Hand-over from sales after the visit to a CNC router builder

They build routers for joiners and sign makers who cut wood, plastics and light metal. They want a square, air-cooled ER20 router spindle: their customers have no water or compressed air at the machine. They would take 3,000 a year.

**Work**
- 4 kW at the cutter all shift, in rooms up to 35 °C
- At least 15,000 rpm at full load; hardly any work below 8,000 rpm
- Cutting forces at the nut face: 500 N across, 300 N along the axis, either way
- Run-out in the collet taper 0.01 mm at most

**What it must fit**
- Their plain inverter: three-phase 380 V, 300 Hz at most, with an input for a motor temperature sensor
- Standard ER20 collets and M25 × 1.5 nuts, shanks to 12 mm, changed by hand with two spanners at up to 80 N·m
- The Z slide: six M6 bolts in two rows 44 mm apart, at 60 mm pitch; two 6 mm dowels 150 mm apart, in line with one row and 15 mm beyond its end bolts

**Room and mass**
- 100 mm across the slide
- 165 mm off the slide, including the cable connection while it is being opened
- 420 mm long with the cable's plug in place
- 11 kg

**Use**
- Fine dust and metal chips all day, and no greasing by the user
- No finger may reach turning parts at the rear end
- The cable comes off without tools, cannot go on the wrong way round, and makes earth first

**Price:** works cost about 320 euros. They compare us with cheap imports and will give up some efficiency for price, but not the speed.

**Our side:** we are an ordinary motor and spindle maker. Machining, grinding, winding, balancing and assembly are in house. Suppliers cover forgings, rubber, sheet work, pressings, plastics, castings in several metals, extrusions, springs, heat treatment, plating and catalogue parts.

The designer's answer:

**Design decisions**

**1. What the cutter asks of the shaft.** I rate the motor at 4.5 kW, to have something over the 4 kW. At 18,000 rpm that is 4,500 / 1,885 rad/s = 2.4 N·m, which is little. The side force matters more. It acts 94 mm ahead of the middle of the front bearings, and the rear bearings stand 192 mm behind them. The front pair carries 500 × 286 / 192 = 745 N and the rear pair 245 N. The tool change puts 80 N·m into the shaft's neck.

**2. Two poles, because the inverter stops at 300 Hz.** Two poles give 18,000 rpm, less slip. Four would give 9,000 and miss the 15,000. A cage rotor runs on a plain inverter and needs no magnets.

**3. A shut motor with its air in the corners.** Air drawn through the windings would cool best, but it would bring metal chips in. A separate electric fan needs its own supply and earns its price only at low speed, where this customer hardly works. So a fan on the shaft blows along ducts outside the motor. The slide wants a flat back, and an 80 mm stator in a 98 × 88 mm body leaves four corners free. The ducts there have 734 mm² in 24 channels. The wall is 4 mm at the stator's seat, 3.7 mm at the relief at its front end and 3.5 mm at the rear register.

**4. A body whose ducts cost nothing to cut.** Most of the channels are 3 mm wide, and all are 192 mm long, out of reach of any milling cutter. Extruding 6063-T6 gives ducts, fins and outside in one pass, which serves the price. The same body in steel would add 0.56 l × 5.15 kg/l = 2.9 kg and take the spindle from its listed 9.2 to 12.1 kg, over the limit. On the slide's side the ducts start 27.5 mm from the centre line; at the 23.5 mm of the other side, the M6 holes would break into them.

**5. Iron matched to a two-pole field.** The stator has 24 slots between 2 mm teeth. Half the flux of a pole returns through each side of the yoke, which therefore needs 12 × 2 × (2/π) / 2 = 7.6 mm; it has 7.55. The air gap is 0.35 mm. The core is shrunk in 0.1 mm tight. Aluminium grows away from steel when hot, so a dog-point screw also holds it.

**6. A cheap cage, and what it costs.** Pure aluminium conducts far better, but needs a melt of its own. I cast the cage in A380, like the fan and the rear shield, so that one alloy serves all three. I estimate 7% slip at 4.5 kW, which is 0.07 / 0.93 × 4,500 = 340 W lost in the rotor. This is the design's main trade-off.

**7. Bearings that can be threaded on.** The front bearings must pass over the M25 nut thread, so their bore is 25 mm: two 7005C back to back, with equal spacers that keep the pair's preload. The rear bearings must pass through the 40 mm stator bore with the rotor. The 7003C, 35 mm outside, does.

The shaft is 20MnCr5, case-hardened for taper and flats. Its taper and seats are ground on one axis for the run-out. The side force bends it hardest at the 20.4 mm undercut at the front of the rotor seat: 245 N × 149.5 mm / 833 mm³ = 44 MPa. In the neck, counting only the 19 mm round between the flats, 80 N·m gives about 87 MPa in shear.

**8. A shaft that grows.** If it warms by 100 K, 192 mm grows by 0.22 mm. The front pair is clamped; the rear pair slides, pressed forward by a wave spring in a 2 mm gap. A bare aluminium bore would open by a further 0.023 mm over 60 K, more than twice its 0.01 mm play, so the rings slide in a steel liner.

**9. Dust at the nose.** Rubbing seals would heat up at this speed. A turning cover flings chips off and forms a stepped labyrinth of 0.5 mm with the bearing cap. Behind it the bearings have their own non-contact seals.

**10. Air in, fingers out.** The 68 mm fan draws through a grille with 4 mm slots. A ring in the cowl, 1 mm above the blades, keeps air from circling back.

**11. A cable that turns the corner.** A plug straight out of the side would reach past 98 + 80 = 178 mm from the slide. One behind the cowl would make the spindle about 448 mm long. Both are over the limits. An angled connector on the side, with its plug pointing to the rear, meets both.

**Making, at 3,000 a year**
- Housing: extruded, sawn, bored, milled, tapped.
- Stator and rotor cores: stamped from 0.35 mm sheet, stacked, ground. No tooth or bridge is thinner than 1.5 sheets.
- Slot liners and wedges: die-cut aramid paper, folded hot.
- Cage, rear shield, fan: die-cast A380, with draft, the last two with even walls. The cage is cast through its core.
- Shaft: turned, milled, case-hardened, ground, with undercuts for the wheel.
- Nose, cap, locknuts, spacers, liner: turned C45; fits and parallel faces ground.
- Dust cover: turned stainless 303.
- Cowl: moulded PA6-GF30, without undercuts.
- Bought: bearings, collet and nut, wave spring, 110 °C thermistor, connector, lead bush, lacing tape, screws.

**Assembly**
1. Line the slots, wind, wedge, add the thermistor, tape and lace the coil ends, impregnate.
2. Warm the housing, slide the stator in from the rear to its shoulder, fit the dog-point screw.
3. Draw the leads through the bush; fit earth lug, connector base and pin insert. Test the circuits while the leads can be reached.
4. Shrink the cast rotor on the shaft and balance it. Add nose, front bearings, spacers, locknut, cap and dust cover, then the rear bearings and their locknut.
5. Pass this cartridge in from the front and screw down the nose.
6. Press and stake the liner into the shield and grind its bore. Add wave spring, shield and fan; trim the balance; add the cowl.
7. Fit the plug; hook the collet into its nut and screw it on.

**Check against the brief**
- 4 kW all shift at 35 °C: to be tested, and the weakest point. I estimate 600 W of losses at 4.5 kW, too much to hold for long. Rotor aluminium of high purity is the cure if 4 kW fails too.
- 15,000 rpm at full load: to be tested; about 16,700 at the estimated slip.
- Work from 8,000 rpm: cooling to be tested. The fan slows with the shaft, and I expect it to be poor below 6,000.
- Cutting forces: met in the shaft; tripled for the notch, its 44 MPa makes 132, against a fatigue strength of about 400. The 300 N along the axis is open. A forward pull adds to the wave spring's 100 N, and the front pair's 70 N preload keeps both bearings loaded only up to about 2.8 × 70 = 200 N. For 400 N it must rise to some 140 N, and the heat and bearing life that follow must be worked out; bearing life to be tested.
- Run-out 0.01 mm: to be tested.
- Inverter: met, 380 V and 300 Hz, with a thermistor for its sensor input.
- ER20, M25 × 1.5, 12 mm shanks: met, with a 13.5 mm bore behind the standard taper. Spanner torque of 80 N·m: met in the neck, 87 MPa where the core yields in shear at about 400; the grip on its flats, only 12 mm wide, is to be tested.
- Slide pattern: met, six M6 in rows 44 mm apart at 60 mm pitch, and 6 mm dowels 150 mm apart, in line with one row and 15 mm beyond its end bolts.
- Width: met, 88 of 100 mm.
- Off the slide: met, 148 of 165 mm with the latch at the widest point of its swing.
- Length: met, 381 of 420 mm.
- Mass: met, listed at 9.2 of 11 kg.
- Dust, and no greasing: to be tested. The seals do not touch, so fine dust is slowed, not stopped. The ducts need regular cleaning, with a vacuum cleaner, as there is no compressed air at the machine.
- Fingers: met, 4 mm slots; the standard test finger is 12 mm thick.
- Cable: met. A latch worked by hand, a key that enters first, and an earth pin 1.5 mm ahead of the others.
- Works cost: not costed. The extruded body, the shared casting alloy and the catalogue connector serve it.

design.py (build123d, millimetres) builds the pieces and their assembly, and ends with product, the parts list, where each made piece names the folder of its shop programs. Part 1 of 2:

FILE: design.py
"""Square air-cooled ER20 router spindle: 4.5 kW, 380 V, 300 Hz, 18,000 rpm.

Each piece has its axis along z, from the tool toward the fan. Names that end in _X are
places along the spindle, from the housing's front face. Outlines are (diameter, z).
"""
from math import cos, radians, sin, tan

from build123d import *


EDGE = 0.5  # chamfer on turned edges
SLIP = 0.02  # play of spigots
GAP = 0.5  # labyrinth gap
LEAD_IN = 2  # cone before a shrink fit
DRAFT, CAST_DRAFT, ROOT_R = 1, 2, 0.6  # of mouldings and die castings
UNDERCUT, UNDERCUT_W = 0.3, 2  # run-out for the wheel at a ground shoulder

# Housing
BODY_W, BODY_H, BODY_L, BODY_BEVEL = 98, 88, 192, 1
AXIS_Z = BODY_H / 2
FRONT_BORE, STATOR_D, REAR_BORE = 72, 80, 81
CHAMBER_D, CHAMBER_CONE, SEAT_RELIEF_W = 78.5, (12, 18), 3  # room for the front coil end
DUCT_WALL, DUCT_INNER_D, DUCT_GAPS, DUCT_R, SCREW_BOSS, MOUNT_PAD = 2, 88, (38, 47), 0.6, 8.5, 55
FINS, FIN_T, FIN_GAP = 5, 1.6, 3  # across each corner duct
MOUNT_X, MOUNT_PITCH, MOUNT_SPAN = 36, 60, 44  # six M6 in the back face
MOUNT_HOLES = [(side * MOUNT_SPAN / 2, MOUNT_X + k * MOUNT_PITCH) for side in (-1, 1) for k in range(3)]
DOWEL_D, DOWEL_DEPTH, DOWEL_SPAN = 6, 9, 150  # two H7 holes locate it on the machine
DOWEL_HOLES = [(MOUNT_SPAN / 2, (BODY_L + side * DOWEL_SPAN) / 2) for side in (-1, 1)]
TAPS = {3: (0.5, 2.5, 7, 9), 4: (0.7, 3.3, 11.5, 14), 5: (0.8, 4.2, 11, 14), 6: (1, 5, 10, 12)}  # pitch, drill, thread depth, hole depth
M3_CLEAR, M4_CLEAR = 3.4, 4.5

# Motor: two poles, 24 slots, 18 skewed bars; 1.5 T in teeth and yoke under load
# At slip frequency the shaft is part of the rotor's yoke.
CORE_X, CORE_L, STATOR_BORE, AIR_GAP = 30.5, 116, 40, 0.35
CORE_END_X = CORE_X + CORE_L
STATOR_SHRINK, ROTOR_SHRINK = 0.1, 0.04
DIMPLE_X, DIMPLE_D, DIMPLE_DEPTH = CORE_X + CORE_L / 2, 3.6, 2  # its drill passes the core of the M5 thread
SET_SCREW_L, DOG_D, DOG_L = 10, 3.5, 2.5  # the dog point keeps the stator when hot
SLOTS, TOOTH, SLOT_MOUTH, SLOT_TOP, SLOT_FLOOR, SLOT_R = 24, 2, 1.8, 20.6, 32.5, 0.8
PAPER, CUFF, WEDGE_T, WEDGE_R, WEDGE_LAP = 0.18, 2, 0.25, 0.5, 2.5  # the wedge is a cap whose legs lap inside the liner
FRONT_COIL_END, REAR_COIL_END = [(74, 0), (74, 10), (63.5, 20)], [(76, 0), (76, 18)]  # from their roots; copper fills 45%
COIL_END_BORE, COIL_END_R, TAPE_T = 43, 3, 0.4
ROTOR_D, ROTOR_BORE = STATOR_BORE - 2 * AIR_GAP, 21
BARS, ROTOR_TOOTH, BAR_FOOT, BAR_TOP, BAR_R, SKEW = 18, 2.7, 14, 19, 1, 360 / SLOTS
RING_L, RING_D, RING_BORE, RING_DRAFT = 12, 39, 26.5, 3
SENSOR_SIZE, COIL_ROOT_X, CROWN_R, CROWN_H = (4, 7, 2), CORE_END_X + CUFF, 30, REAR_COIL_END[-1][1]  # the crown is the rear coil end's tip

# ER20 collet (ISO 15488), for shanks of 11 to 12
ER_MOUTH, ER_ANGLE, ER_NOSE_ANGLE = 20, 8, 30
ER_TAPER, ER_NOSE_TAPER = 2 * tan(radians(ER_ANGLE)), 2 * tan(radians(ER_NOSE_ANGLE))
COLLET_D, COLLET_L, COLLET_HEAD, COLLET_LAND, COLLET_GAUGE = 21, 31.5, 4.8, 0.3, 11.2
GROOVE_D, GROOVE_W, COLLET_TILT = 17.4, 2.8, 8  # it is tilted to hook its groove into the nut
COLLET_BORE, COLLET_CLOSES, SLITS, SLIT_W, SLIT_L = 12, 1, 8, 0.6, 26  # eight slits from each end
COLLET_FACE_D = COLLET_D - ER_NOSE_TAPER * (COLLET_HEAD - COLLET_LAND)
COLLET_TAIL_D = ER_MOUTH - ER_TAPER * (COLLET_L - COLLET_GAUGE)

# ER20 nut, M25 x 1.5
THREAD_D, THREAD_PITCH = 25, 1.5
NUT_X, NUT_D, NUT_L, NUT_BEVEL, NUT_AF, HEX_L, HEX_R, NUT_TURN = -106, 34, 21, 1.2, 30, 11, 2, 41
NUT_FACE_D, NUT_CROWN = 29, 2.5
LIP_BORE, LIP_OFFSET, LIP_FROM, LIP_TO = 20.8, 1.3, 5.1, 6.5  # off-centre lip: it bites 0.9 behind the head of a shut collet
TRIM_D, TRIM_DEPTH, TRIM_R, TRIM_PITCH = 3, 2.6, 12, 25  # three holes balance the lip
HEAD_ROOM_D, HEAD_ROOM_W, NUT_RELIEF_D, NUT_RELIEF_W = 23.6, 1.5, 25.4, 3
NUT_STROKE = (-COLLET_CLOSES / ER_TAPER - COLLET_CLOSES / ER_NOSE_TAPER, NUT_L - COLLET_GAUGE)  # from the collet shut to the nut off

# Bearings: bore, ball, outside, width
FRONT_BEARING, REAR_BEARING = (25, 6.35, 47, 12), (17, 4.8, 35, 10)  # 7005C and 7003C
FRONT_JOURNAL, _, FRONT_SEAT, FRONT_W = FRONT_BEARING
REAR_JOURNAL, _, REAR_SEAT, REAR_W = REAR_BEARING
JOURNAL_FIT, FLOAT_FIT = 0.002, 0.01  # journals are graded 0 to 0.004 tight; the rear outer rings slide
BEARING_SEAL_T, BEARING_SEAL_GAP = 0.8, 0.15
SPACER_L, INNER_LAND, OUTER_LAND = 6, 30, 41  # spacers and shoulders of the front pair
WAVE_D, WAVE_BORE, WAVE_T, WAVES, WAVE_ROOM, WAVE_NIP = 34.4, 28.4, 0.5, 3, 2, 0.3
FRONT_X, REAR_X = -27, BODY_L - WAVE_ROOM - 2 * REAR_W
COLLAR_X = FRONT_X + 2 * FRONT_W + SPACER_L
REAR_NUT_X = REAR_X + 2 * REAR_W

# Nose, cap and dust cover
NOSE_X, NOSE_D, FLANGE_D, FLANGE_T, FLANGE_AF = -29.5, 72, 88, 9.5, 78
SPIGOT_L, FLANGE_CIRCLE, CAP_CIRCLE, CAP_CBORE_D, CAP_CBORE_L = 6, 80, 60, 8, 4.5
CAP_X, COVER_X, COVER_D, COVER_FACE_D, COVER_CONE_L = -42, -49, 50, 38, 4
COVER_HUB_D, CAP_LIP_L, LOCKNUT_D, LOCKNUT_STEP = 36, 5, 40, 1
PIN_D, PIN_DEPTH, PIN_CIRCLE, PINS = 3, 4, 32, 4  # for a pin spanner
LOCKNUT_X, SPIGOT_D = CAP_X + CAP_LIP_L + GAP, FRONT_BORE - SLIP
CAP_DRAW = 0.3  # the cap stays off the nose, so that its screws clamp the outer rings
CAP_L, COVER_L, LOCKNUT_L = NOSE_X - CAP_DRAW - CAP_X, LOCKNUT_X - COVER_X, FRONT_X - LOCKNUT_X

# Rear shield, liner and locknut (M17 x 1)
SHIELD_D, SHIELD_T, SHIELD_RIM, SHIELD_WALL, EAR_R = 79, 4, 7, 3.5, 4.3
SHIELD_SCREWS, SHIELD_RIBS, RIB_T, CAST_STOCK = (81, 38), 6, 3, 0.4
LINER_D, LINER_L, LINER_PRESS, STAKE_D = 41, 23, 0.06, 43
REAR_NUT_D, REAR_NUT_L, REAR_NUT_AF, REAR_NUT_FLAT_L, REAR_NUT_LAND, REAR_PITCH = 26, 9.5, 22, 4, 22, 1
EYE_D = REAR_NUT_D + 2 * GAP
MAZE_D, MAZE_L, SKIRT_T = 32, 3.2, 2  # labyrinth: the fan's skirt runs round a collar on the shield

# Fan
FAN_X, FAN_D, FAN_T, FAN_HUB_D, FAN_HUB_L, FAN_SEAT, FAN_AF, FAN_PLAY = 200, 68, 2.5, 18, 12, 12, 10, 0.05
BLADES, BLADE_H, BLADE_T, BLADE_L, BLADE_ROOT, BLADE_LEAN = 7, 13.5, 2.4, 25.5, 7.5, 15
FAN_H, FAN_EYE_D, BLADE_STEP, FAN_CORE_D = FAN_T + BLADE_H, 44, 2, 8.6  # the blades rise from the hub to the eye

# Shaft
MOUTH_X, FAN_END_X = NUT_X + COLLET_GAUGE, FAN_X + FAN_HUB_L
SHAFT_END_X = FAN_END_X - 0.3  # short of the hub's end, so that the washer clamps the fan
NECK_X, NECK_L, NECK_D, NECK_AF, SHAFT_TURN = -74.5, 13.5, 22.5, 19, -30
TOOL_BORE, TOOL_DEPTH, COLLAR_L, ROTOR_STOP_D, REAR_LAND = 13.5, 42, 7, 25, 20.5
RELIEF_W, REAR_RELIEF_D = 3, 15.4
RELIEF_X, REAR_RELIEF_X = FRONT_X + EDGE - RELIEF_W, REAR_NUT_X - EDGE

# Cowl
COWL_W, COWL_H, COWL_L, COWL_TAPER, COWL_CROWN_R, COWL_R, COWL_EDGE_R = 96, 86, 31, 6.5, 180, 3, 2.5
COWL_WALL, COWL_SCREWS, WELL_D, WELL_WALL, WELL_FLOOR, COWL_FLARE = 2, (70, 60), 8.6, 1.5, 2.5, 24
GRILLE_D, GRILLE_SLOT, GRILLE_PITCH, GRILLE_SLOTS, GRILLE_SPINE = 54, 4, 6.5, 8, 6
INLET_D, INLET_T, INLET_GAP = 55, 1.2, 1  # a ring over the blades keeps the air from circling back

# Connector: 21 x 21 insert, five poles and earth; z from the face between base and hood
PLUG_X, PLUG_Y, PLUG_W, PLUG_R, BASE_L, INSERT_W, INSERT_ROOM = 195, -64, 24, 2.5, 39, 21, 21.2
FOOT_X, FOOT_L, FOOT_W, FOOT_TIP, FOOT_T, FOOT_SCREWS, GASKET_T, GASKET_RIM = 170, 31, 28, 43, 3, 30, 1, 1
SEAL_T, HOOD_COLLAR, HOOD_W, HOOD_SQUARE, HOOD_L, HOOD_END_D = 0.5, 18, 22, 24, 53.5, 22.5
PIVOT_Z, PEG_Z, PEG_D, PEG_SPAN, BASE_SCREW_Z, HOOD_SCREW_Z = -4, 12, 4, 34, -9, 14
LATCH_W, LATCH_T, LATCH_H, BRIDGE_Z, BRIDGE_L, TAB_W, TAB_L = 29, 0.8, 18, 8, 8, 15, 10
LATCH_EYE, LATCH_KNEE, LATCH_R, DETENT_R, DETENT_ANGLE = 5, 11, 2, 1, 7
GLAND_THREAD, GLAND_THREAD_L, CABLE_D = 16, 8, 10
GLAND_D, GLAND_AF, GLAND_L, GLAND_TURN = 25, 22, 26.5, 25
GLAND_HEX_L, GLAND_NECK_D, GLAND_NUT, GLAND_DOME_R = 5, 20, (8, 21), 4.5
CONTACT_PITCH, CONTACT_D, PIN_INSERT_L, SOCKET_INSERT_L = (11, 6), 2.5, 13, 18  # 16 A contacts
CONTACTS = {  # pin order of the Q 5/0 insert: earth by the fixing screw, 4 by the key
    pin: (row * CONTACT_PITCH[0] / 2, column * CONTACT_PITCH[1])
    for row, pins in ((-1, ("2", "PE", "1")), (1, ("5", "4", "3"))) for column, pin in enumerate(pins, -1)}
CRIMP_D, CRIMP_L, CRIMP_DEPTH, CRIMP_SUNK, PHASE_CRIMP, SENSOR_CRIMP = 4, 8, 7.5, 3, 1.75, 0.9  # barrels, bored for 1.5 and 0.25 mm2
EARTH_AHEAD, EARTH_ENTRY, HOOD_ROOM, HOOD_THREAD_L = 1.5, 1, 19, 10  # the earth pin makes first and breaks last
KEY_SIZE, KEY_L, KEY_PLAY, CONTACT_L = (2, 4), 10, 0.2, 8  # the polarising key enters before the pins
LEAD_X, LEAD_HOLE, EARTH_X, EARTH_OFFSET = 174, 12, 163.5, -5
BUSH_WALL, BUSH_L, SQUEEZE, DETENT = 1, 9.1, 0.15, 0.2

# Leads on the crown: the bush is at 180 degrees, and each lacing lies over a tooth
PHASE_SLEEVE, PHASE_ANGLE, PHASE_LACINGS = 4.9, 60, (97.5, 127.5)
SENSOR_SLEEVE, SENSOR_ANGLE, SENSOR_LACING = 2.7, 255, 217.5
OUTLET_LEAN, OUTLET_DEPTH, LACING_W, LACING_T = 65, 6, 1.5, 0.3

# Leads in the connector base; places are (ahead of the bush, out from the housing, above the axis)
PHASE_SEAL, SENSOR_SEAL, SENSOR_FORK, FORK_WAY = (2.5, -4, 0.5), (-2, -4, -3), (-1, 16, -4), [2, 3, 0]
BIGHT, LANES = [(8, 8), (14, 15), (7, 23)], {"1": 9, "2": -9, "3": 5.5}  # the slack lies folded toward the closed end, a lane to each lead
EARTH_LOOP, EARTH_LOOP_R, EARTH_LOOP_SWAY, EARTH_RUN = (4, 14, 0.8), 6.5, 1.8, 65
PHASE_RUNS, SENSOR_RUNS, PHASE_TAIL, SENSOR_TAILS = (26, 15.7, 38.5), (20, 30, 49), 56.5, (13.5, 13)  # free lengths
LUG_RING, LUG_T, LUG_KNEE, LUG_L, LUG_BARREL = (8, 4.3), 0.8, 5, 7, (3.9, 2.3, 5)  # DIN 46234 4-2.5, angled

# Washers: outside, bore, thickness
FAN_WASHER, LOCK_WASHER, EARTH_WASHER, SEALING_WASHER = (15, 5.3, 1.2), (10, 5.3, 0.5), (9, 4.3, 0.5), (7, 3.2, 0.5)

COLLET_OUTSIDE = [
    (COLLET_FACE_D, 0), (COLLET_D, COLLET_HEAD - COLLET_LAND), (COLLET_D, COLLET_HEAD), (GROOVE_D, COLLET_HEAD),
    (GROOVE_D, COLLET_HEAD + GROOVE_W), (COLLET_D, COLLET_HEAD + GROOVE_W), (COLLET_TAIL_D, COLLET_L)]
NUT_OUTSIDE = [(NUT_FACE_D, 0), (NUT_D, NUT_CROWN), (NUT_D, NUT_L - NUT_BEVEL), (NUT_D - 2 * NUT_BEVEL, NUT_L)]
NUT_SEAT = [(COLLET_FACE_D + ER_NOSE_TAPER * z, z) for z in (0, LIP_FROM - HEAD_ROOM_W)]
SHAFT_TAPER = [(ER_MOUTH, MOUTH_X), (TOOL_BORE, MOUTH_X + (ER_MOUTH - TOOL_BORE) / ER_TAPER)]
NOSE_OUTSIDE = [
    (NOSE_D - 2 * EDGE, NOSE_X), (NOSE_D, NOSE_X + EDGE), (NOSE_D, -FLANGE_T), (FLANGE_D - 2 * EDGE, -FLANGE_T),
    (FLANGE_D, EDGE - FLANGE_T), (FLANGE_D, -EDGE), (FLANGE_D - 2 * EDGE, 0), (SPIGOT_D, 0),
    (SPIGOT_D, SPIGOT_L - EDGE), (FRONT_BORE - 2 * EDGE, SPIGOT_L)]
NOSE_INSIDE = [
    (FRONT_SEAT + 2 * EDGE, NOSE_X), (FRONT_SEAT, NOSE_X + EDGE), (FRONT_SEAT, COLLAR_X), (OUTER_LAND, COLLAR_X),
    (OUTER_LAND, COLLAR_X + 2 * GAP), (INNER_LAND + 2 * GAP, COLLAR_X + 2 * GAP), (INNER_LAND + 2 * GAP, SPIGOT_L)]
CAP_OUTSIDE = [
    (NOSE_D - 2 * EDGE, 0), (NOSE_D, EDGE), (NOSE_D, CAP_L - EDGE), (NOSE_D - 2 * EDGE, CAP_L),
    (FRONT_SEAT - 5 * SLIP, CAP_L), (FRONT_SEAT - 5 * SLIP, FRONT_X - CAP_X)]
CAP_INSIDE = [(COVER_HUB_D + 2 * GAP, 0), (COVER_HUB_D + 2 * GAP, CAP_LIP_L), (OUTER_LAND, CAP_LIP_L), (OUTER_LAND, FRONT_X - CAP_X)]
COVER_OUTSIDE = [
    (COVER_FACE_D, 0), (COVER_D, COVER_CONE_L), (COVER_D, CAP_X - GAP - COVER_X),
    (COVER_HUB_D, CAP_X - GAP - COVER_X), (COVER_HUB_D, COVER_L)]


def half_section(outside, inside):
    """The face between two outlines, each from front to rear, to be revolved about z."""
    with BuildSketch(Plane.XZ) as section:
        Polygon(*[(d / 2, z) for d, z in outside + inside[::-1]], align=None)
    return section.sketch


def plain(d, start, end):
    return [(d, start), (d, end)]


def bevelled(d, start, end, front=EDGE, rear=EDGE):
    """A round with chamfered ends; negative chamfers open the mouths of a bore."""
    points = [(d - 2 * front, start), (d, start + abs(front)), (d, end - abs(rear)), (d - 2 * rear, end)]
    return list(dict.fromkeys(points))


def on_circle(d, count=4, start=45):
    return [(d / 2 * cos(a), d / 2 * sin(a)) for a in (radians(start + k * 360 / count) for k in range(count))]


def on_corners(width, height):
    return [(i * width / 2, j * height / 2) for i, j in ((1, 1), (-1, 1), (-1, -1), (1, -1))]


def root_edges(face):
    """Where ribs and posts stand on a face."""
    return [edge for wire in face.inner_wires() for edge in wire.edges()]


def tapped_hole(size):
    """A blind tapped hole that runs down from z = 0."""
    _, drill, thread, depth = TAPS[size]
    with BuildPart(mode=Mode.PRIVATE) as hole:
        revolve(half_section(plain(drill, -depth, -thread) + plain(size, -thread, 0), plain(0, -depth, 0)), Axis.Z)
    return hole.part


def undercut(d, shoulder, way):
    """The groove that ends a ground seat of diameter d; the seat lies that way from its shoulder."""
    ends = sorted((shoulder, shoulder + way * UNDERCUT_W))
    return half_section(plain(d + 2 * UNDERCUT, *ends), plain(d - 2 * UNDERCUT, *ends))


def between_teeth(count, tooth, inner, outer):
    """The corners of a slot between parallel teeth."""
    half = radians(180 / count)
    side = [(x, x * tan(half) - tooth / 2 / cos(half)) for x in (outer, inner)]
    return side + [(x, -y) for x, y in side[::-1]]


def slot_section(start, inset=0):
    """A stator slot, from the radius start to its floor."""
    with BuildSketch() as slot:
        Polygon(*between_teeth(SLOTS, TOOTH + 2 * inset, start, SLOT_FLOOR - inset), align=None)
        fillet(slot.vertices().group_by(Axis.X)[-1], SLOT_R - inset)
    return slot.sketch


def wedge_section(inset=0):
    """The outside of a wedge, or with an inset the room between its legs."""
    with BuildSketch() as wedge:
        Polygon(*between_teeth(SLOTS, TOOTH + 2 * (PAPER + inset), SLOT_TOP + inset, SLOT_TOP + WEDGE_LAP), align=None)
        fillet(wedge.vertices().group_by(Axis.X)[0], WEDGE_R - inset)
    return wedge.sketch


def coil_end_section(outside, over=0):
    """Half a section through a coil end, from its root at z = 0, with a layer over it."""
    with BuildSketch(Plane.XZ) as section:
        Polygon(*[(d / 2, z) for d, z in outside + plain(COIL_END_BORE, outside[-1][1], 0)], align=None)
        fillet(section.vertices().filter_by(lambda v: v.Y > 1), COIL_END_R)
        if over:
            offset(amount=over)
            Rectangle(SLOT_FLOOR + EDGE, CUFF, align=(Align.MIN, Align.MAX), mode=Mode.SUBTRACT)
    return section.sketch


def on_crown(angle, lift=0):
    """A place on the rear coil end, whose root is at z = 0; y runs along the crown."""
    return Rot(Z=angle) * Pos(CROWN_R, 0, CROWN_H + lift)


SENSOR_BED = on_crown(SENSOR_ANGLE, -SENSOR_SIZE[2])
PHASE_OUTLET, SENSOR_OUTLET = on_crown(PHASE_ANGLE) * Rot(X=-OUTLET_LEAN), on_crown(SENSOR_ANGLE) * Rot(X=OUTLET_LEAN)


def housing_section(bore):
    """The extrusion: a bore, and four corner ducts that fins divide."""
    pitch = FIN_T + FIN_GAP
    middle = BODY_W / 2 - DUCT_WALL - (FINS * pitch + FIN_GAP) / 2
    with BuildSketch() as ducts:
        Rectangle(BODY_W - 2 * DUCT_WALL, BODY_H - 2 * DUCT_WALL)
        Rectangle(DUCT_GAPS[0], BODY_H, mode=Mode.SUBTRACT)
        Rectangle(BODY_W, DUCT_GAPS[1], mode=Mode.SUBTRACT)
        Rectangle(BODY_W, MOUNT_PAD, align=(Align.MIN, Align.CENTER), mode=Mode.SUBTRACT)
        Circle(DUCT_INNER_D / 2, mode=Mode.SUBTRACT)
        with Locations((-middle, 0), (middle, 0)), GridLocations(pitch, 0, FINS, 1):
            Rectangle(FIN_T, BODY_H, mode=Mode.SUBTRACT)
        Rectangle(*[span + SCREW_BOSS for span in COWL_SCREWS], mode=Mode.SUBTRACT)
        fillet(ducts.vertices(), DUCT_R)
    with BuildSketch() as section:
        Rectangle(BODY_W, BODY_H)
        chamfer(section.vertices(), BODY_BEVEL)
        Circle(bore / 2, mode=Mode.SUBTRACT)
        add(ducts.sketch, mode=Mode.SUBTRACT)
    return section.sketch


FRONT_REGISTER = bevelled(FRONT_BORE, 0, CHAMBER_CONE[0], -EDGE, 0)
CHAMBER = plain(CHAMBER_D, CHAMBER_CONE[1], CORE_X) + plain(STATOR_D + 2 * UNDERCUT, CORE_X, CORE_X + SEAT_RELIEF_W)
STATOR_SEAT = plain(STATOR_D, CORE_X + SEAT_RELIEF_W, CORE_END_X) + bevelled(REAR_BORE, CORE_END_X + LEAD_IN, BODY_L, 0, -EDGE)


def make_housing():
    with BuildPart() as housing:
        extrude(housing_section(FRONT_BORE), BODY_L)
        revolve(half_section(FRONT_REGISTER + CHAMBER + STATOR_SEAT, plain(0, 0, BODY_L)), Axis.Z, mode=Mode.SUBTRACT)
        with Locations(Rot(X=180)), Locations(on_circle(FLANGE_CIRCLE)):
            add(tapped_hole(4), mode=Mode.SUBTRACT)
        with Locations((0, 0, BODY_L)), Locations(on_corners(*SHIELD_SCREWS) + on_corners(*COWL_SCREWS)):
            add(tapped_hole(4), mode=Mode.SUBTRACT)
        with Locations(Plane.YZ.offset(BODY_W / 2)):
            with Locations(MOUNT_HOLES):
                add(tapped_hole(6), mode=Mode.SUBTRACT)
            with Locations(DOWEL_HOLES):
                Hole(DOWEL_D / 2, DOWEL_DEPTH)
            with Locations((0, DIMPLE_X)):
                Hole(5 / 2, BODY_W / 4)
        with Locations(Plane.ZY.offset(BODY_W / 2)):
            with Locations((FOOT_X, -FOOT_SCREWS / 2), (FOOT_X, FOOT_SCREWS / 2)):
                add(tapped_hole(3), mode=Mode.SUBTRACT)
            with Locations((LEAD_X, 0)):
                CounterSinkHole(LEAD_HOLE / 2, LEAD_HOLE / 2 + EDGE, BODY_W / 4, 90)
            with Locations((EARTH_X, EARTH_OFFSET)):
                Hole(4 / 2, BODY_W / 4)
    return housing.part


def make_stator_core(stock=0):
    with BuildPart() as core:
        with BuildSketch():
            Circle((STATOR_D + STATOR_SHRINK) / 2 + stock)
            Circle(STATOR_BORE / 2 - stock, mode=Mode.SUBTRACT)
            with PolarLocations(0, SLOTS):
                add(slot_section(SLOT_TOP), mode=Mode.SUBTRACT)
            with PolarLocations(STATOR_BORE / 2, SLOTS):
                Rectangle(2 * SLOT_MOUTH, SLOT_MOUTH, mode=Mode.SUBTRACT)
        extrude(amount=CORE_L)
        if not stock:
            with Locations(Plane.YZ.offset(STATOR_D / 2)), Locations((0, DIMPLE_X - CORE_X)):
                Hole(DIMPLE_D / 2, DIMPLE_DEPTH)
    return core.part


def make_slot_liner():
    with BuildPart() as liner:
        with BuildSketch(Plane.XY.offset(-CUFF)):
            add(slot_section(SLOT_TOP))
            add(slot_section(SLOT_TOP, PAPER), mode=Mode.SUBTRACT)
        extrude(amount=CORE_L + 2 * CUFF)
    return liner.part


def make_slot_wedge():
    with BuildPart() as wedge:
        with BuildSketch(Plane.XY.offset(-CUFF)):
            add(wedge_section())
            add(wedge_section(WEDGE_T), mode=Mode.SUBTRACT)
        extrude(amount=CORE_L + 2 * CUFF)
    return wedge.part


def make_winding():
    """Three phases in star, as the room that they fill with their phase paper, sleeves and lacing."""
    with BuildPart() as winding:
        revolve(Pos(Z=-CUFF) * Rot(X=180) * coil_end_section(FRONT_COIL_END), Axis.Z)
        revolve(Pos(Z=CORE_L + CUFF) * coil_end_section(REAR_COIL_END), Axis.Z)
        with BuildSketch(Plane.XY.offset(-CUFF)), PolarLocations(0, SLOTS):
            add(slot_section(SLOT_TOP + WEDGE_LAP, PAPER))
            add(wedge_section(WEDGE_T))
        extrude(amount=CORE_L + 2 * CUFF)
        with Locations(Pos(Z=CORE_L + CUFF) * SENSOR_BED):
            add(make_thermistor(), mode=Mode.SUBTRACT)
        with Locations(Pos(Z=CORE_L + CUFF) * PHASE_OUTLET):  # the leads' sleeve rises from among the coils
            Cylinder(PHASE_SLEEVE / 2, 2 * OUTLET_DEPTH, mode=Mode.SUBTRACT)
    return winding.part


def coil_tape(outside):
    """Glass tape over a coil end, between it and the earthed metal."""
    with BuildPart() as tape:
        revolve(coil_end_section(outside, TAPE_T), Axis.Z)
        revolve(coil_end_section(outside), Axis.Z, mode=Mode.SUBTRACT)
    return tape.part


def make_front_coil_tape():
    return coil_tape(FRONT_COIL_END)


def make_rear_coil_tape():
    """It is lapped round the two sleeves."""
    with BuildPart() as tape:
        add(coil_tape(REAR_COIL_END))
        for outlet, d in ((PHASE_OUTLET, PHASE_SLEEVE), (SENSOR_OUTLET, SENSOR_SLEEVE)):
            with Locations(outlet):
                Cylinder(d / 2 + TAPE_T, 4 * d, mode=Mode.SUBTRACT)
    return tape.part


def skewed_bar():
    with BuildSketch() as bar:
        Polygon(*between_teeth(BARS, ROTOR_TOOTH, BAR_FOOT, BAR_TOP), align=None)
        fillet(bar.vertices(), BAR_R)
    return Solid.extrude_linear_with_rotation(bar.face(), (0, 0, 0), (0, 0, CORE_L), SKEW)


def make_rotor_core(stock=0):
    with BuildPart() as core:
        with BuildSketch():
            Circle(ROTOR_D / 2 + stock)
            Circle(ROTOR_BORE / 2 - stock, mode=Mode.SUBTRACT)
        extrude(amount=CORE_L)
        with PolarLocations(0, BARS):
            add(skewed_bar(), mode=Mode.SUBTRACT)
    return core.part


def end_rings():
    with BuildPart() as rings:
        with BuildSketch():
            Circle(RING_D / 2)
            Circle(RING_BORE / 2, mode=Mode.SUBTRACT)
        extrude(amount=-RING_L, taper=RING_DRAFT)
        mirror(about=Plane.XY.offset(CORE_L / 2))
    return rings.part


def make_cage():
    with BuildPart() as cage:
        add(end_rings())
        with PolarLocations(0, BARS):
            add(skewed_bar())
    return cage.part


def shaft_outside():
    lead, rear_lead = (THREAD_D - NECK_D) / 2, (REAR_JOURNAL - REAR_RELIEF_D) / 2
    return [
        *bevelled(THREAD_D, MOUTH_X, NECK_X, lead, 0), (NECK_D, NECK_X),  # collet thread and neck
        *bevelled(THREAD_D, NECK_X + NECK_L, RELIEF_X, lead, 0), *plain(NECK_D, RELIEF_X, RELIEF_X + RELIEF_W),  # locknut thread
        *plain(FRONT_JOURNAL + JOURNAL_FIT, RELIEF_X + RELIEF_W, COLLAR_X), *plain(INNER_LAND, COLLAR_X, COLLAR_X + COLLAR_L),
        *plain(ROTOR_STOP_D, COLLAR_X + COLLAR_L, CORE_X), *plain(ROTOR_BORE + ROTOR_SHRINK, CORE_X, CORE_END_X),
        *plain(REAR_LAND, CORE_END_X + LEAD_IN, REAR_X), *plain(REAR_JOURNAL + JOURNAL_FIT, REAR_X, REAR_RELIEF_X),
        *plain(REAR_RELIEF_D, REAR_RELIEF_X, REAR_RELIEF_X + RELIEF_W),
        *bevelled(REAR_JOURNAL, REAR_RELIEF_X + RELIEF_W, FAN_X, 0, rear_lead),  # rear locknut thread
        *bevelled(FAN_SEAT - SLIP, FAN_X, SHAFT_END_X, 0, EDGE)]


def make_shaft():
    """ER20 chuck at the front; ground seats and shoulders for two 7005C and two 7003C."""
    inside = [*SHAFT_TAPER, (TOOL_BORE, MOUTH_X + TOOL_DEPTH), *plain(0, MOUTH_X + TOOL_DEPTH, SHAFT_END_X)]
    with BuildPart() as shaft:
        revolve(half_section(shaft_outside(), inside), Axis.Z)
        for seat in ((FRONT_JOURNAL, COLLAR_X, -1), (ROTOR_BORE, CORE_X, 1), (REAR_JOURNAL, REAR_X, 1)):
            revolve(undercut(*seat), Axis.Z, mode=Mode.SUBTRACT)
        for across, start, length in ((NECK_AF, NECK_X, NECK_L), (FAN_AF - FAN_PLAY, FAN_X, FAN_HUB_L)):
            with BuildSketch(Plane.XY.offset(start)):
                Circle(THREAD_D)
                Rectangle(2 * THREAD_D, across, mode=Mode.SUBTRACT)
            extrude(amount=length, mode=Mode.SUBTRACT)
        with Locations((0, 0, SHAFT_END_X)):
            add(tapped_hole(5), mode=Mode.SUBTRACT)
    return shaft.part


def make_nose():
    """The front bearing housing, with an H6 seat for two 7005C."""
    with BuildPart() as nose:
        revolve(half_section(NOSE_OUTSIDE, NOSE_INSIDE), Axis.Z)
        for seat in ((FRONT_SEAT, COLLAR_X, -1), (SPIGOT_D, 0, 1)):
            revolve(undercut(*seat), Axis.Z, mode=Mode.SUBTRACT)
        Box(FLANGE_AF, BODY_W, BODY_W, mode=Mode.INTERSECT)
        with Locations(on_circle(FLANGE_CIRCLE)):
            Hole(M4_CLEAR / 2)
        with Locations(Pos(Z=NOSE_X) * Rot(X=180)), Locations(on_circle(CAP_CIRCLE)):
            add(tapped_hole(4), mode=Mode.SUBTRACT)
    return nose.part


def make_bearing_cap():
    with BuildPart() as cap:
        revolve(half_section(CAP_OUTSIDE, CAP_INSIDE), Axis.Z)
        with Locations(Rot(X=180)), Locations(on_circle(CAP_CIRCLE)):
            CounterBoreHole(M4_CLEAR / 2, CAP_CBORE_D / 2, CAP_CBORE_L)
    return cap.part


def locknut_outside(d, land, length):
    """Its step bears on the inner ring alone."""
    return bevelled(d, 0, length - LOCKNUT_STEP) + plain(land, length - LOCKNUT_STEP, length)


def ring_nut(outside):
    """An M25 x 1.5 ring with holes for a pin spanner."""
    with BuildPart() as ring:
        revolve(half_section(outside, bevelled(THREAD_D, 0, outside[-1][1], -EDGE, -EDGE)), Axis.Z)
        with Locations(Rot(X=180)), Locations(on_circle(PIN_CIRCLE, PINS)):
            Hole(PIN_D / 2, PIN_DEPTH)
    return ring.part


def make_dust_cover():
    return ring_nut(COVER_OUTSIDE)


def make_front_locknut():
    return ring_nut(locknut_outside(LOCKNUT_D, INNER_LAND, LOCKNUT_L))


def make_rear_locknut():
    with BuildPart() as nut:
        outside = locknut_outside(REAR_NUT_D, REAR_NUT_LAND, REAR_NUT_L)
        revolve(half_section(outside, bevelled(REAR_JOURNAL, 0, REAR_NUT_L, -EDGE, -EDGE)), Axis.Z)
        with BuildSketch():
            Circle(REAR_NUT_D)
            Rectangle(2 * REAR_NUT_D, REAR_NUT_AF, mode=Mode.SUBTRACT)
        extrude(amount=REAR_NUT_FLAT_L, mode=Mode.SUBTRACT)
    return nut.part


def sleeve(d, bore, length):
    with BuildPart() as ring:
        revolve(half_section(bevelled(d, 0, length), bevelled(bore, 0, length, -EDGE, -EDGE)), Axis.Z)
    return ring.part


INNER_SPACER = (INNER_LAND + 1, FRONT_JOURNAL + 2 * SLIP, SPACER_L)
OUTER_SPACER = (FRONT_SEAT - 2 * SLIP, OUTER_LAND, SPACER_L)
LINER = (LINER_D + LINER_PRESS, REAR_SEAT + FLOAT_FIT, LINER_L)  # the bore as it is ground in the shield


def make_inner_spacer():
    return sleeve(*INNER_SPACER)


def make_outer_spacer():
    return sleeve(*OUTER_SPACER)


def make_bearing_liner():
    """The sliding seat for two 7003C."""
    return sleeve(*LINER)


def shield_casting(stock=CAST_STOCK):
    """The rear shield as it leaves the die, with stock on spigot, ears and bores."""
    lean, top = 2 * tan(radians(CAST_DRAFT)), -LINER_L - stock
    hub, spigot, seat, eye = LINER_D + 2 * SHIELD_WALL, REAR_BORE + 2 * stock, LINER_D - 2 * stock, EYE_D - 2 * stock
    hub_foot = hub + lean * (LINER_L - SHIELD_RIM)
    with BuildPart() as pockets:
        with BuildSketch(Plane.XY.offset(-SHIELD_RIM)) as mouths:
            Circle(REAR_BORE / 2 - SHIELD_WALL)
            Circle(hub_foot / 2 + 2 * ROOT_R, mode=Mode.SUBTRACT)
            with PolarLocations(hub / 2, SHIELD_RIBS, 30):
                Rectangle(hub, RIB_T, mode=Mode.SUBTRACT)
            fillet(mouths.vertices(), RIB_T)
        extrude(amount=SHIELD_RIM - stock, taper=2 * CAST_DRAFT)
        fillet(pockets.edges().group_by(Axis.Z)[-1], 2 * ROOT_R)
    with BuildPart() as casting:
        outside = [(hub, top), (hub_foot, -SHIELD_RIM), (spigot, -SHIELD_RIM), (spigot + lean * SHIELD_RIM, -stock)]
        revolve(half_section(outside, [(seat, top), (seat - lean * LINER_L, -stock)]), Axis.Z)
        fillet(root_edges(casting.faces().filter_by(Plane.XY).sort_by(Axis.Z)[1]), 1.5 * ROOT_R)
        add(pockets.part, mode=Mode.SUBTRACT)
        with BuildSketch(Plane.XY.offset(-stock)):
            Circle(SHIELD_D / 2)
        with BuildSketch(Plane.XY.offset(-stock)):
            RectangleRounded(*[span + 2 * EAR_R for span in SHIELD_SCREWS], EAR_R)
        extrude(amount=SHIELD_T + stock, taper=2 * CAST_DRAFT)
        with BuildSketch(Plane.XY.offset(SHIELD_T)):
            Circle(MAZE_D / 2)
        extrude(amount=MAZE_L, taper=2 * CAST_DRAFT)
        end = SHIELD_T + MAZE_L
        revolve(half_section([(eye - 2 * lean * end, -stock), (eye, end)], plain(0, -stock, end)), Axis.Z, mode=Mode.SUBTRACT)
    return casting.part


def make_rear_shield(staked=True):
    with BuildPart() as shield:
        add(shield_casting())
        split(bisect_by=Plane.XY.offset(-LINER_L))
        bores = plain(LINER_D, -LINER_L, 0) + plain(EYE_D, 0, SHIELD_T + MAZE_L)
        revolve(half_section(bores, plain(0, -LINER_L, SHIELD_T + MAZE_L)), Axis.Z, mode=Mode.SUBTRACT)
        spigot = bevelled(REAR_BORE - SLIP, -SHIELD_RIM, 0, EDGE, 0)
        revolve(half_section(plain(2 * BODY_W, -SHIELD_RIM, 0), spigot), Axis.Z, mode=Mode.SUBTRACT)
        with Locations(on_corners(*SHIELD_SCREWS)):
            Hole(M4_CLEAR / 2)
        if staked:  # a ring punch drives the hub's mouth over the liner's chamfer
            lip = [(LINER_D - 2 * EDGE + LINER_PRESS, -LINER_L), (LINER_D + LINER_PRESS, EDGE - LINER_L)]
            revolve(half_section([(STAKE_D, -LINER_L)], lip), Axis.Z)
            mark = [(STAKE_D - 2 * EDGE, -LINER_L), (STAKE_D, EDGE - LINER_L)]
            revolve(half_section([(STAKE_D, -LINER_L)], mark), Axis.Z, mode=Mode.SUBTRACT)
    return shield.part


def fan_bore():
    with BuildSketch() as bore:
        Circle(FAN_SEAT / 2)
        Rectangle(FAN_HUB_D, FAN_AF, mode=Mode.INTERSECT)
    return bore.sketch


def fan_casting():
    """The blades run into the hub, and brace the disc."""
    with BuildPart() as fan:
        with BuildSketch():
            Circle(FAN_D / 2)
        extrude(amount=FAN_T, taper=CAST_DRAFT)
        with BuildSketch(Plane.XY.offset(FAN_T)), PolarLocations(BLADE_ROOT, BLADES):
            Rectangle(BLADE_L, BLADE_T, rotation=BLADE_LEAN, align=(Align.MIN, Align.CENTER))
        extrude(amount=BLADE_H, taper=CAST_DRAFT)
        low = FAN_HUB_L - BLADE_STEP
        revolve(half_section([(FAN_SEAT, low), (FAN_EYE_D, FAN_H)], plain(0, low, FAN_H)), Axis.Z, mode=Mode.SUBTRACT)
        with BuildSketch():
            Circle(FAN_HUB_D / 2)
        extrude(amount=FAN_HUB_L, taper=CAST_DRAFT)
        fillet(root_edges(fan.faces().filter_by(Plane.XY).sort_by(Axis.Z)[1]), ROOT_R)
        with BuildSketch():
            Circle(MAZE_D / 2 + GAP / 2 + SKIRT_T)
            Circle(MAZE_D / 2 + GAP / 2, mode=Mode.SUBTRACT)
        extrude(amount=-MAZE_L, taper=3 * CAST_DRAFT)
        with BuildSketch(Plane.XY.offset(FAN_T)):
            Circle(FAN_CORE_D / 2)
        extrude(amount=FAN_HUB_L, taper=-1.5 * CAST_DRAFT, mode=Mode.SUBTRACT)
    return fan.part


def make_fan():
    with BuildPart() as fan:
        add(fan_casting())
        extrude(fan_bore(), FAN_HUB_L, mode=Mode.SUBTRACT)
    return fan.part


def cowl_form(inset=0):
    """The tapered, arched body of the cowl, or with an inset the room inside it."""
    with BuildPart() as form:
        for z in (0, COWL_L + 1):
            less = 2 * (inset + z * tan(radians(COWL_TAPER)))
            with BuildSketch(Plane.XY.offset(z)):
                Rectangle(COWL_W - less, COWL_H - less)
        loft()
        fillet(form.edges().group_by(Axis.Z)[1], COWL_R - inset)
        with Locations((0, 0, COWL_L - COWL_CROWN_R)):
            Cylinder(COWL_CROWN_R - inset, BODY_W, rotation=(0, 90, 0), mode=Mode.INTERSECT)
        fillet(form.faces().sort_by(Axis.Z)[-1].edges(), COWL_EDGE_R - inset)
    return form.part


def cowl_posts(d, start):
    with BuildPart() as posts:
        with BuildSketch(Plane.XY.offset(start)), Locations(on_corners(*COWL_SCREWS)):
            Circle(d / 2)
        extrude(amount=COWL_L, taper=-DRAFT)
    return posts.part


def cowl_room():
    with BuildPart() as room:
        add(cowl_form(COWL_WALL))
        with BuildSketch():  # the rim opens out to the ducts
            RectangleRounded(BODY_W - 2 * DUCT_WALL, BODY_H - 2 * DUCT_WALL, COWL_WALL)
        extrude(amount=2 * COWL_WALL, taper=COWL_FLARE)
        add(cowl_posts(WELL_D + 2 * WELL_WALL, 0), mode=Mode.SUBTRACT)
        fillet(root_edges(room.faces().sort_by(Axis.Z)[-1]), ROOT_R)
        with BuildSketch(Plane.XY.offset(FAN_X + FAN_H + INLET_GAP - BODY_L)):
            Circle(INLET_D / 2 + INLET_T)
            Circle(INLET_D / 2, mode=Mode.SUBTRACT)
        extrude(amount=COWL_L / 4, taper=-DRAFT, mode=Mode.SUBTRACT)
    return room.part


def cowl_openings():
    """Screw wells and grille."""
    with BuildPart() as openings:
        add(cowl_posts(WELL_D, WELL_FLOOR))
        with BuildSketch():
            with GridLocations(0, GRILLE_PITCH, 1, GRILLE_SLOTS):
                Rectangle(GRILLE_D, GRILLE_SLOT)
            Circle(GRILLE_D / 2, mode=Mode.INTERSECT)
            Rectangle(GRILLE_SPINE, GRILLE_D, mode=Mode.SUBTRACT)
            with Locations(on_corners(*COWL_SCREWS)):
                Circle(M4_CLEAR / 2)
        extrude(amount=COWL_L + WELL_FLOOR)
    return openings.part


def make_cowl():
    with BuildPart() as cowl:
        add(cowl_form())
        add(cowl_room(), mode=Mode.SUBTRACT)
        add(cowl_openings(), mode=Mode.SUBTRACT)
    return cowl.part


# Bought parts
def make_collet():
    with BuildPart() as collet:
        revolve(half_section(COLLET_OUTSIDE, plain(COLLET_BORE, 0, COLLET_L)), Axis.Z)
        for middle, start in ((SLIT_L / 2, 0), (COLLET_L - SLIT_L / 2, 180 / SLITS)):
            with Locations((0, 0, middle)), PolarLocations(COLLET_D / 2, SLITS, start):
                Box(COLLET_BORE, SLIT_W, SLIT_L, mode=Mode.SUBTRACT)
    return collet.part


def make_collet_nut():
    inside = [
        *NUT_SEAT, *plain(HEAD_ROOM_D, LIP_FROM - HEAD_ROOM_W, LIP_FROM), *plain(GROOVE_D, LIP_FROM, LIP_TO),
        *plain(NUT_RELIEF_D, LIP_TO, LIP_TO + NUT_RELIEF_W), *bevelled(THREAD_D, LIP_TO + NUT_RELIEF_W, NUT_L, 0, -EDGE)]
    with BuildPart() as flat:
        with BuildSketch(Plane.XZ), Locations((NUT_AF, 0)):
            RectangleRounded(NUT_AF, 2 * HEX_L, HEX_R)
        extrude(amount=NUT_D / 2, both=True)
    with BuildPart() as nut:
        revolve(half_section(NUT_OUTSIDE, inside), Axis.Z)
        with BuildSketch(Plane.XY.offset(LIP_FROM)), Locations((LIP_OFFSET, 0)):
            Circle(LIP_BORE / 2)
        extrude(amount=LIP_TO - LIP_FROM, mode=Mode.SUBTRACT)
        with PolarLocations(0, 6):
            add(flat.part, mode=Mode.SUBTRACT)
        with PolarLocations(TRIM_R, 3, 180 - TRIM_PITCH, 3 * TRIM_PITCH):
            Hole(TRIM_D / 2, TRIM_DEPTH)
    return nut.part


def make_inner_ring(bore, ball, outside, width):
    track = (bore + outside) / 2
    with BuildPart() as ring:
        add(sleeve(track - 0.6 * ball, bore, width))
        with Locations((0, 0, width / 2)):
            Torus(track / 2, ball / 2 + SLIP, mode=Mode.SUBTRACT)
    return ring.part


def make_outer_ring(bore, ball, outside, width):
    """With the room that its balls sweep, and a non-contact seal on each side."""
    track = (bore + outside) / 2
    with BuildPart() as ring:
        add(sleeve(outside, track + 0.6 * ball, width))
        with Locations((0, 0, width / 2)):
            Torus(track / 2, ball / 2)
        with Locations((0, 0, EDGE), (0, 0, width - EDGE - BEARING_SEAL_T)):
            add(make_washer(track + ball, track - 0.6 * ball + 2 * BEARING_SEAL_GAP, BEARING_SEAL_T))
    return ring.part


def make_wave_spring():
    rise = (WAVE_ROOM + WAVE_NIP - WAVE_T) / 2
    with BuildLine() as rims:
        for d in (WAVE_BORE, WAVE_D):
            points = on_circle(d, 12 * WAVES, 0)
            Spline([(x, y, rise * (1 + sin(radians(30 * k)))) for k, (x, y) in enumerate(points)], periodic=True)
    return Solid.extrude(Face.make_surface_from_curves(*rims.edges()), (0, 0, WAVE_T))


def make_cap_screw(d, length, low=False):
    head, height, key = (7, 2.8, 2.5) if low else {3: (5.5, 3, 2.5), 4: (7, 4, 3), 5: (8.5, 5, 4)}[d]
    with BuildPart() as screw:
        revolve(half_section(bevelled(d, -length, 0, d / 8, 0) + bevelled(head, 0, height, 0, d / 10), plain(0, -length, height)), Axis.Z)
        with BuildSketch(Plane.XY.offset(height)):
            RegularPolygon(key / 2, 6, major_radius=False)
        extrude(amount=-0.55 * height, mode=Mode.SUBTRACT)
    return screw.part


def make_pan_screw(d, length):
    head, height = {3: (5.6, 2.4), 4: (8, 3.1)}[d]
    with BuildPart() as screw:
        revolve(half_section(bevelled(d, -length, 0, d / 8, 0) + plain(head, 0, height), plain(0, -length, height)), Axis.Z)
        fillet(screw.edges().sort_by(Axis.Z)[-1], height / 2)
        with BuildSketch(Plane.XY.offset(height)):
            Rectangle(0.9 * d, 0.2 * d)
            Rectangle(0.2 * d, 0.9 * d)
        extrude(amount=-height / 2, mode=Mode.SUBTRACT)
    return screw.part


def make_set_screw(d, length):
    with BuildPart() as screw:
        revolve(half_section(plain(DOG_D, -length, DOG_L - length) + bevelled(d, DOG_L - length, 0, d / 8, 0), plain(0, -length, 0)), Axis.Z)
        with BuildSketch():
            RegularPolygon(d / 4, 6, major_radius=False)
        extrude(amount=-0.6 * d, mode=Mode.SUBTRACT)
    return screw.part


def make_washer(d, bore, thickness):
    with BuildPart() as washer:
        revolve(half_section(plain(d, 0, thickness), plain(bore, 0, thickness)), Axis.Z)
    return washer.part


def make_thermistor():
    with BuildPart() as sensor:
        Box(*SENSOR_SIZE, align=(Align.CENTER, Align.CENTER, Align.MIN))
    return sensor.part


def make_lacing(d):
    """A band round the taped coil end, with a hitch round a sleeve of diameter d."""
    with BuildPart() as lacing:
        with BuildSketch(Plane.XZ):
            coil = Plane.XZ.to_local_coords(coil_end_section(REAR_COIL_END, TAPE_T))
            offset(coil, LACING_T)
            with Locations((CROWN_R, CROWN_H + TAPE_T + LACING_T + d / 2)):
                Circle(d / 2 + LACING_T)
                Circle(d / 2, mode=Mode.SUBTRACT)
            add(coil, mode=Mode.SUBTRACT)
        extrude(amount=LACING_W / 2, both=True)
    return lacing.part


LUG_MOUTH = Pos(0, LUG_KNEE + LUG_BARREL[0] / 2, LUG_L)


def make_earth_lug():
    """Its barrel stands upright, on the side away from the screw."""
    with BuildPart() as lug:
        add(make_washer(*LUG_RING, LUG_T))
        with BuildSketch(Plane.YZ) as tongue:
            root, back = LUG_RING[1] / 2 + EDGE, LUG_KNEE + LUG_T
            Polygon((root, 0), (back, 0), (back, LUG_L), (LUG_KNEE, LUG_L), (LUG_KNEE, LUG_T), (root, LUG_T), align=None)
            fillet(tongue.vertices().group_by(Axis.X)[-1].sort_by(Axis.Y)[0], LUG_T)
        extrude(amount=LUG_BARREL[0] / 2, both=True)
        with Locations(LUG_MOUTH * Rot(X=180)):
            add(make_washer(*LUG_BARREL))
    return lug.part


def make_lead_bush():
    with BuildPart() as bush:
        barb = [(LEAD_HOLE, -BUSH_L - BUSH_WALL), (LEAD_HOLE + BUSH_WALL, -BUSH_L)]
        outside = barb + plain(LEAD_HOLE, -BUSH_L, 0) + plain(LEAD_HOLE + 2 * BUSH_WALL, 0, BUSH_WALL)
        revolve(half_section(outside, plain(LEAD_HOLE - 2 * BUSH_WALL, -BUSH_L - BUSH_WALL, BUSH_WALL)), Axis.Z)
    return bush.part

def foot_outline(rim=0):
    """The connector's flange, with its window and two screw holes."""
    with BuildSketch() as foot:
        side = [(FOOT_L / 2, FOOT_W / 2), (0, FOOT_TIP / 2), (-FOOT_L / 2, FOOT_W / 2)]
        Polygon(*side, *[(-x, -y) for x, y in side], align=None)
        fillet(foot.vertices(), PLUG_R)
        if rim:
            offset(amount=rim)
        Rectangle(PLUG_W, INSERT_W - 1, mode=Mode.SUBTRACT)
        with GridLocations(0, FOOT_SCREWS, 1, 2):
            Circle(M3_CLEAR / 2, mode=Mode.SUBTRACT)
    return foot.sketch


def square_bar(width, radius, start, end):
    with BuildPart() as bar:
        with BuildSketch(Plane.XY.offset(start)):
            RectangleRounded(width, width, radius)
        extrude(amount=end - start)
    return bar.part


def make_gasket():
    with BuildPart() as gasket:
        extrude(foot_outline(GASKET_RIM), GASKET_T + SQUEEZE)
    return gasket.part


def make_connector_base():
    height = -PLUG_Y - BODY_W / 2 - GASKET_T
    sole = Plane.ZY.offset(-height).shift_origin((height, 0, FOOT_X - PLUG_X))
    with BuildPart() as base:
        with BuildSketch(Plane.XZ):
            knee = FOOT_X - PLUG_X + FOOT_L / 2 - 1
            Polygon((-PLUG_W / 2, 0), (-PLUG_W / 2, -BASE_L), (height, -BASE_L), (height, knee), (PLUG_W / 2, knee), (PLUG_W / 2, 0), align=None)
        extrude(amount=PLUG_W / 2, both=True)
        fillet([e for e in base.edges() if e.center().Z < 0 and e.center().X < PLUG_W / 4], PLUG_R)
        extrude(sole * foot_outline(), FOOT_T)
        add(square_bar(INSERT_ROOM, 1, 2 - BASE_L, 0), mode=Mode.SUBTRACT)
        with BuildSketch(sole):
            Rectangle(PLUG_W, INSERT_W - 1)
        extrude(amount=height, mode=Mode.SUBTRACT)
        with Locations((0, 0, PIVOT_Z)):
            add(pegs())
        with Locations(Plane.ZY.offset(PLUG_W / 2)), Locations((BASE_SCREW_Z, 0)):
            Hole(M3_CLEAR / 2, PLUG_R)
    return base.part


def pegs():
    with BuildPart() as pair, GridLocations(0, (PEG_SPAN + PLUG_W) / 2, 1, 2):
        Cylinder(PEG_D / 2, (PEG_SPAN - PLUG_W) / 2, rotation=(90, 0, 0))
    return pair.part


def make_latch():
    """A stirrup on the base's pivots, whose hooks close behind the hood's pegs."""
    top, end = -LATCH_H - LATCH_T, BRIDGE_Z + BRIDGE_L
    with BuildPart() as latch:
        with BuildSketch(Plane.XZ) as cheek:
            tail, hook = PIVOT_Z - LATCH_EYE, end + LATCH_R
            Polygon((LATCH_EYE, tail), (LATCH_EYE, hook), (-LATCH_EYE, hook), (top, end),
                    (top, BRIDGE_Z), (-LATCH_KNEE, BRIDGE_Z), (-LATCH_EYE, tail), align=None)
            fillet(cheek.vertices().filter_by(lambda v: v.X > top), LATCH_R)
            with Locations((0, PIVOT_Z)):
                Circle(PEG_D / 2 + 0.05, mode=Mode.SUBTRACT)
            with BuildLine(mode=Mode.PRIVATE) as sweep_of_peg:
                CenterArc((0, PIVOT_Z), PEG_Z - PIVOT_Z, 90, -30)
            SlotArc(sweep_of_peg.edge(), PEG_D, mode=Mode.SUBTRACT)
            with Locations((0, PIVOT_Z)), PolarLocations(PEG_Z - PIVOT_Z + PEG_D / 2 + DETENT_R - DETENT, 1, 90 - DETENT_ANGLE):
                Circle(DETENT_R)  # the detent that snaps past the peg
        extrude(amount=LATCH_W / 2, both=True)
        fillet(latch.edges().filter_by(Axis.Z).group_by(Axis.X)[0], 2 * LATCH_T)
        Box(2 * LATCH_H, LATCH_W - 2 * LATCH_T, 2 * BASE_L, mode=Mode.SUBTRACT)
        with BuildSketch(Plane.ZY.offset(LATCH_H)), Locations((end + (TAB_L - LATCH_R) / 2, 0)):
            RectangleRounded(TAB_L + LATCH_R, TAB_W, LATCH_R)
        extrude(amount=LATCH_T)
        with BuildSketch(Plane.ZY.offset(-top)), Locations((BRIDGE_Z + BRIDGE_L / 2, 0)):
            SlotOverall(LATCH_W - 4, BRIDGE_L / 2, rotation=90)
        extrude(amount=LATCH_T, taper=45)
    return latch.part


def make_hood_seal():
    with BuildPart() as seal:
        add(square_bar(PLUG_W, PLUG_R, 0, SEAL_T + SQUEEZE))
        add(square_bar(INSERT_ROOM, 1, 0, SEAL_T + SQUEEZE), mode=Mode.SUBTRACT)
    return seal.part


def make_hood():
    with BuildPart() as hood:
        with BuildSketch(Plane.XY.offset(HOOD_SQUARE)):
            RectangleRounded(HOOD_W, HOOD_W, PLUG_R)
        with BuildSketch(Plane.XY.offset(HOOD_L)):
            RectangleRounded(HOOD_END_D, HOOD_END_D, HOOD_END_D / 2 - 0.2)
        loft()
        add(square_bar(HOOD_W, PLUG_R, HOOD_COLLAR, HOOD_SQUARE))
        add(square_bar(PLUG_W, PLUG_R, SEAL_T, HOOD_COLLAR))
        add(square_bar(INSERT_ROOM, 1, 0, SOCKET_INSERT_L - 1), mode=Mode.SUBTRACT)
        Hole(GLAND_THREAD / 2)
        with BuildSketch(Plane.XY.offset(SOCKET_INSERT_L - 1)):  # room for the cable's cores to fan out
            RectangleRounded(HOOD_ROOM, HOOD_ROOM, PLUG_R)
        extrude(amount=HOOD_L - HOOD_THREAD_L - SOCKET_INSERT_L, taper=2 * CAST_DRAFT, mode=Mode.SUBTRACT)
        with Locations((0, 0, PEG_Z)):
            add(pegs())
        with Locations(Plane.ZY.offset(PLUG_W / 2)), Locations((HOOD_SCREW_Z, 0)):
            Hole(M3_CLEAR / 2, PLUG_R)
    return hood.part


def make_insert(start, end, screw_z, contacts):
    """A contact carrier: its earth contact and its key are added as pin and rib, or taken away as socket and groove.

    Five chambers for crimp contacts, and the entry of the earth's screw terminal, open to its back.
    """
    back = Pos(Z=start) * Rot(X=180) if contacts == Mode.ADD else Pos(Z=end)
    with BuildPart() as insert:
        add(square_bar(INSERT_W, 1, start, end))
        with Locations([CONTACTS[pin] for pin in "12345"]), Locations(back):
            CounterBoreHole(CONTACT_D / 2, CRIMP_D / 2, CRIMP_SUNK + CRIMP_L)
        with Locations(CONTACTS["PE"]), Locations(back):
            Hole(CRIMP_D / 2, EARTH_ENTRY)
        with BuildSketch(Plane.XY.offset(-1)), Locations(CONTACTS["PE"]):
            Circle(CONTACT_D / 2)
        extrude(amount=CONTACT_L + EARTH_AHEAD, mode=contacts)
        play = KEY_PLAY * (contacts == Mode.SUBTRACT)
        with BuildSketch(Plane.XY.offset(-1)), Locations(((INSERT_W - KEY_SIZE[0]) / 2, 0)):
            Rectangle(*[size + play for size in KEY_SIZE])
        extrude(amount=KEY_L + play, mode=contacts)
        with Locations(Plane.ZY.offset(INSERT_W / 2)), Locations((screw_z, 0)):
            Hole(3 / 2, 5)
    return insert.part


def make_crimp_pin(bore):
    """From the barrel's mouth at z = 0; the lances that lock it in its chamber are left out"""
    tip = PIN_INSERT_L - CRIMP_SUNK - 1 + CONTACT_L
    outside = plain(CRIMP_D, 0, CRIMP_L) + bevelled(CONTACT_D, CRIMP_L, tip, 0)
    with BuildPart() as pin:
        revolve(half_section(outside, plain(bore, 0, CRIMP_DEPTH) + plain(0, CRIMP_DEPTH, tip)), Axis.Z)
    return pin.part


def make_gland():
    """M16 x 1.5, with its domed nut."""
    with BuildPart() as gland:
        outside = [
            *plain(GLAND_THREAD, -GLAND_THREAD_L, 0), *bevelled(GLAND_D, 0, GLAND_HEX_L), *plain(GLAND_NECK_D, GLAND_HEX_L, GLAND_NUT[0]),
            *bevelled(GLAND_D, *GLAND_NUT, 1, 1.6), (GLAND_AF - 1, GLAND_L)]
        revolve(half_section(outside, plain(CABLE_D, -GLAND_THREAD_L, GLAND_L)), Axis.Z)
        fillet(gland.edges().group_by(Axis.Z)[-1].sort_by(SortBy.RADIUS)[-1], GLAND_DOME_R)
        with BuildSketch():
            RegularPolygon(GLAND_AF / 2, 6, major_radius=False)
        extrude(amount=GLAND_L, both=True, mode=Mode.INTERSECT)
    return gland.part


def at(x, y=0, z=0, turn=0):
    """A place at x along the spindle, y and z off its axis, with the piece's z pointing rearward."""
    return Pos(x, y, AXIS_Z + z) * Plane.YZ.location * Rot(Z=turn)
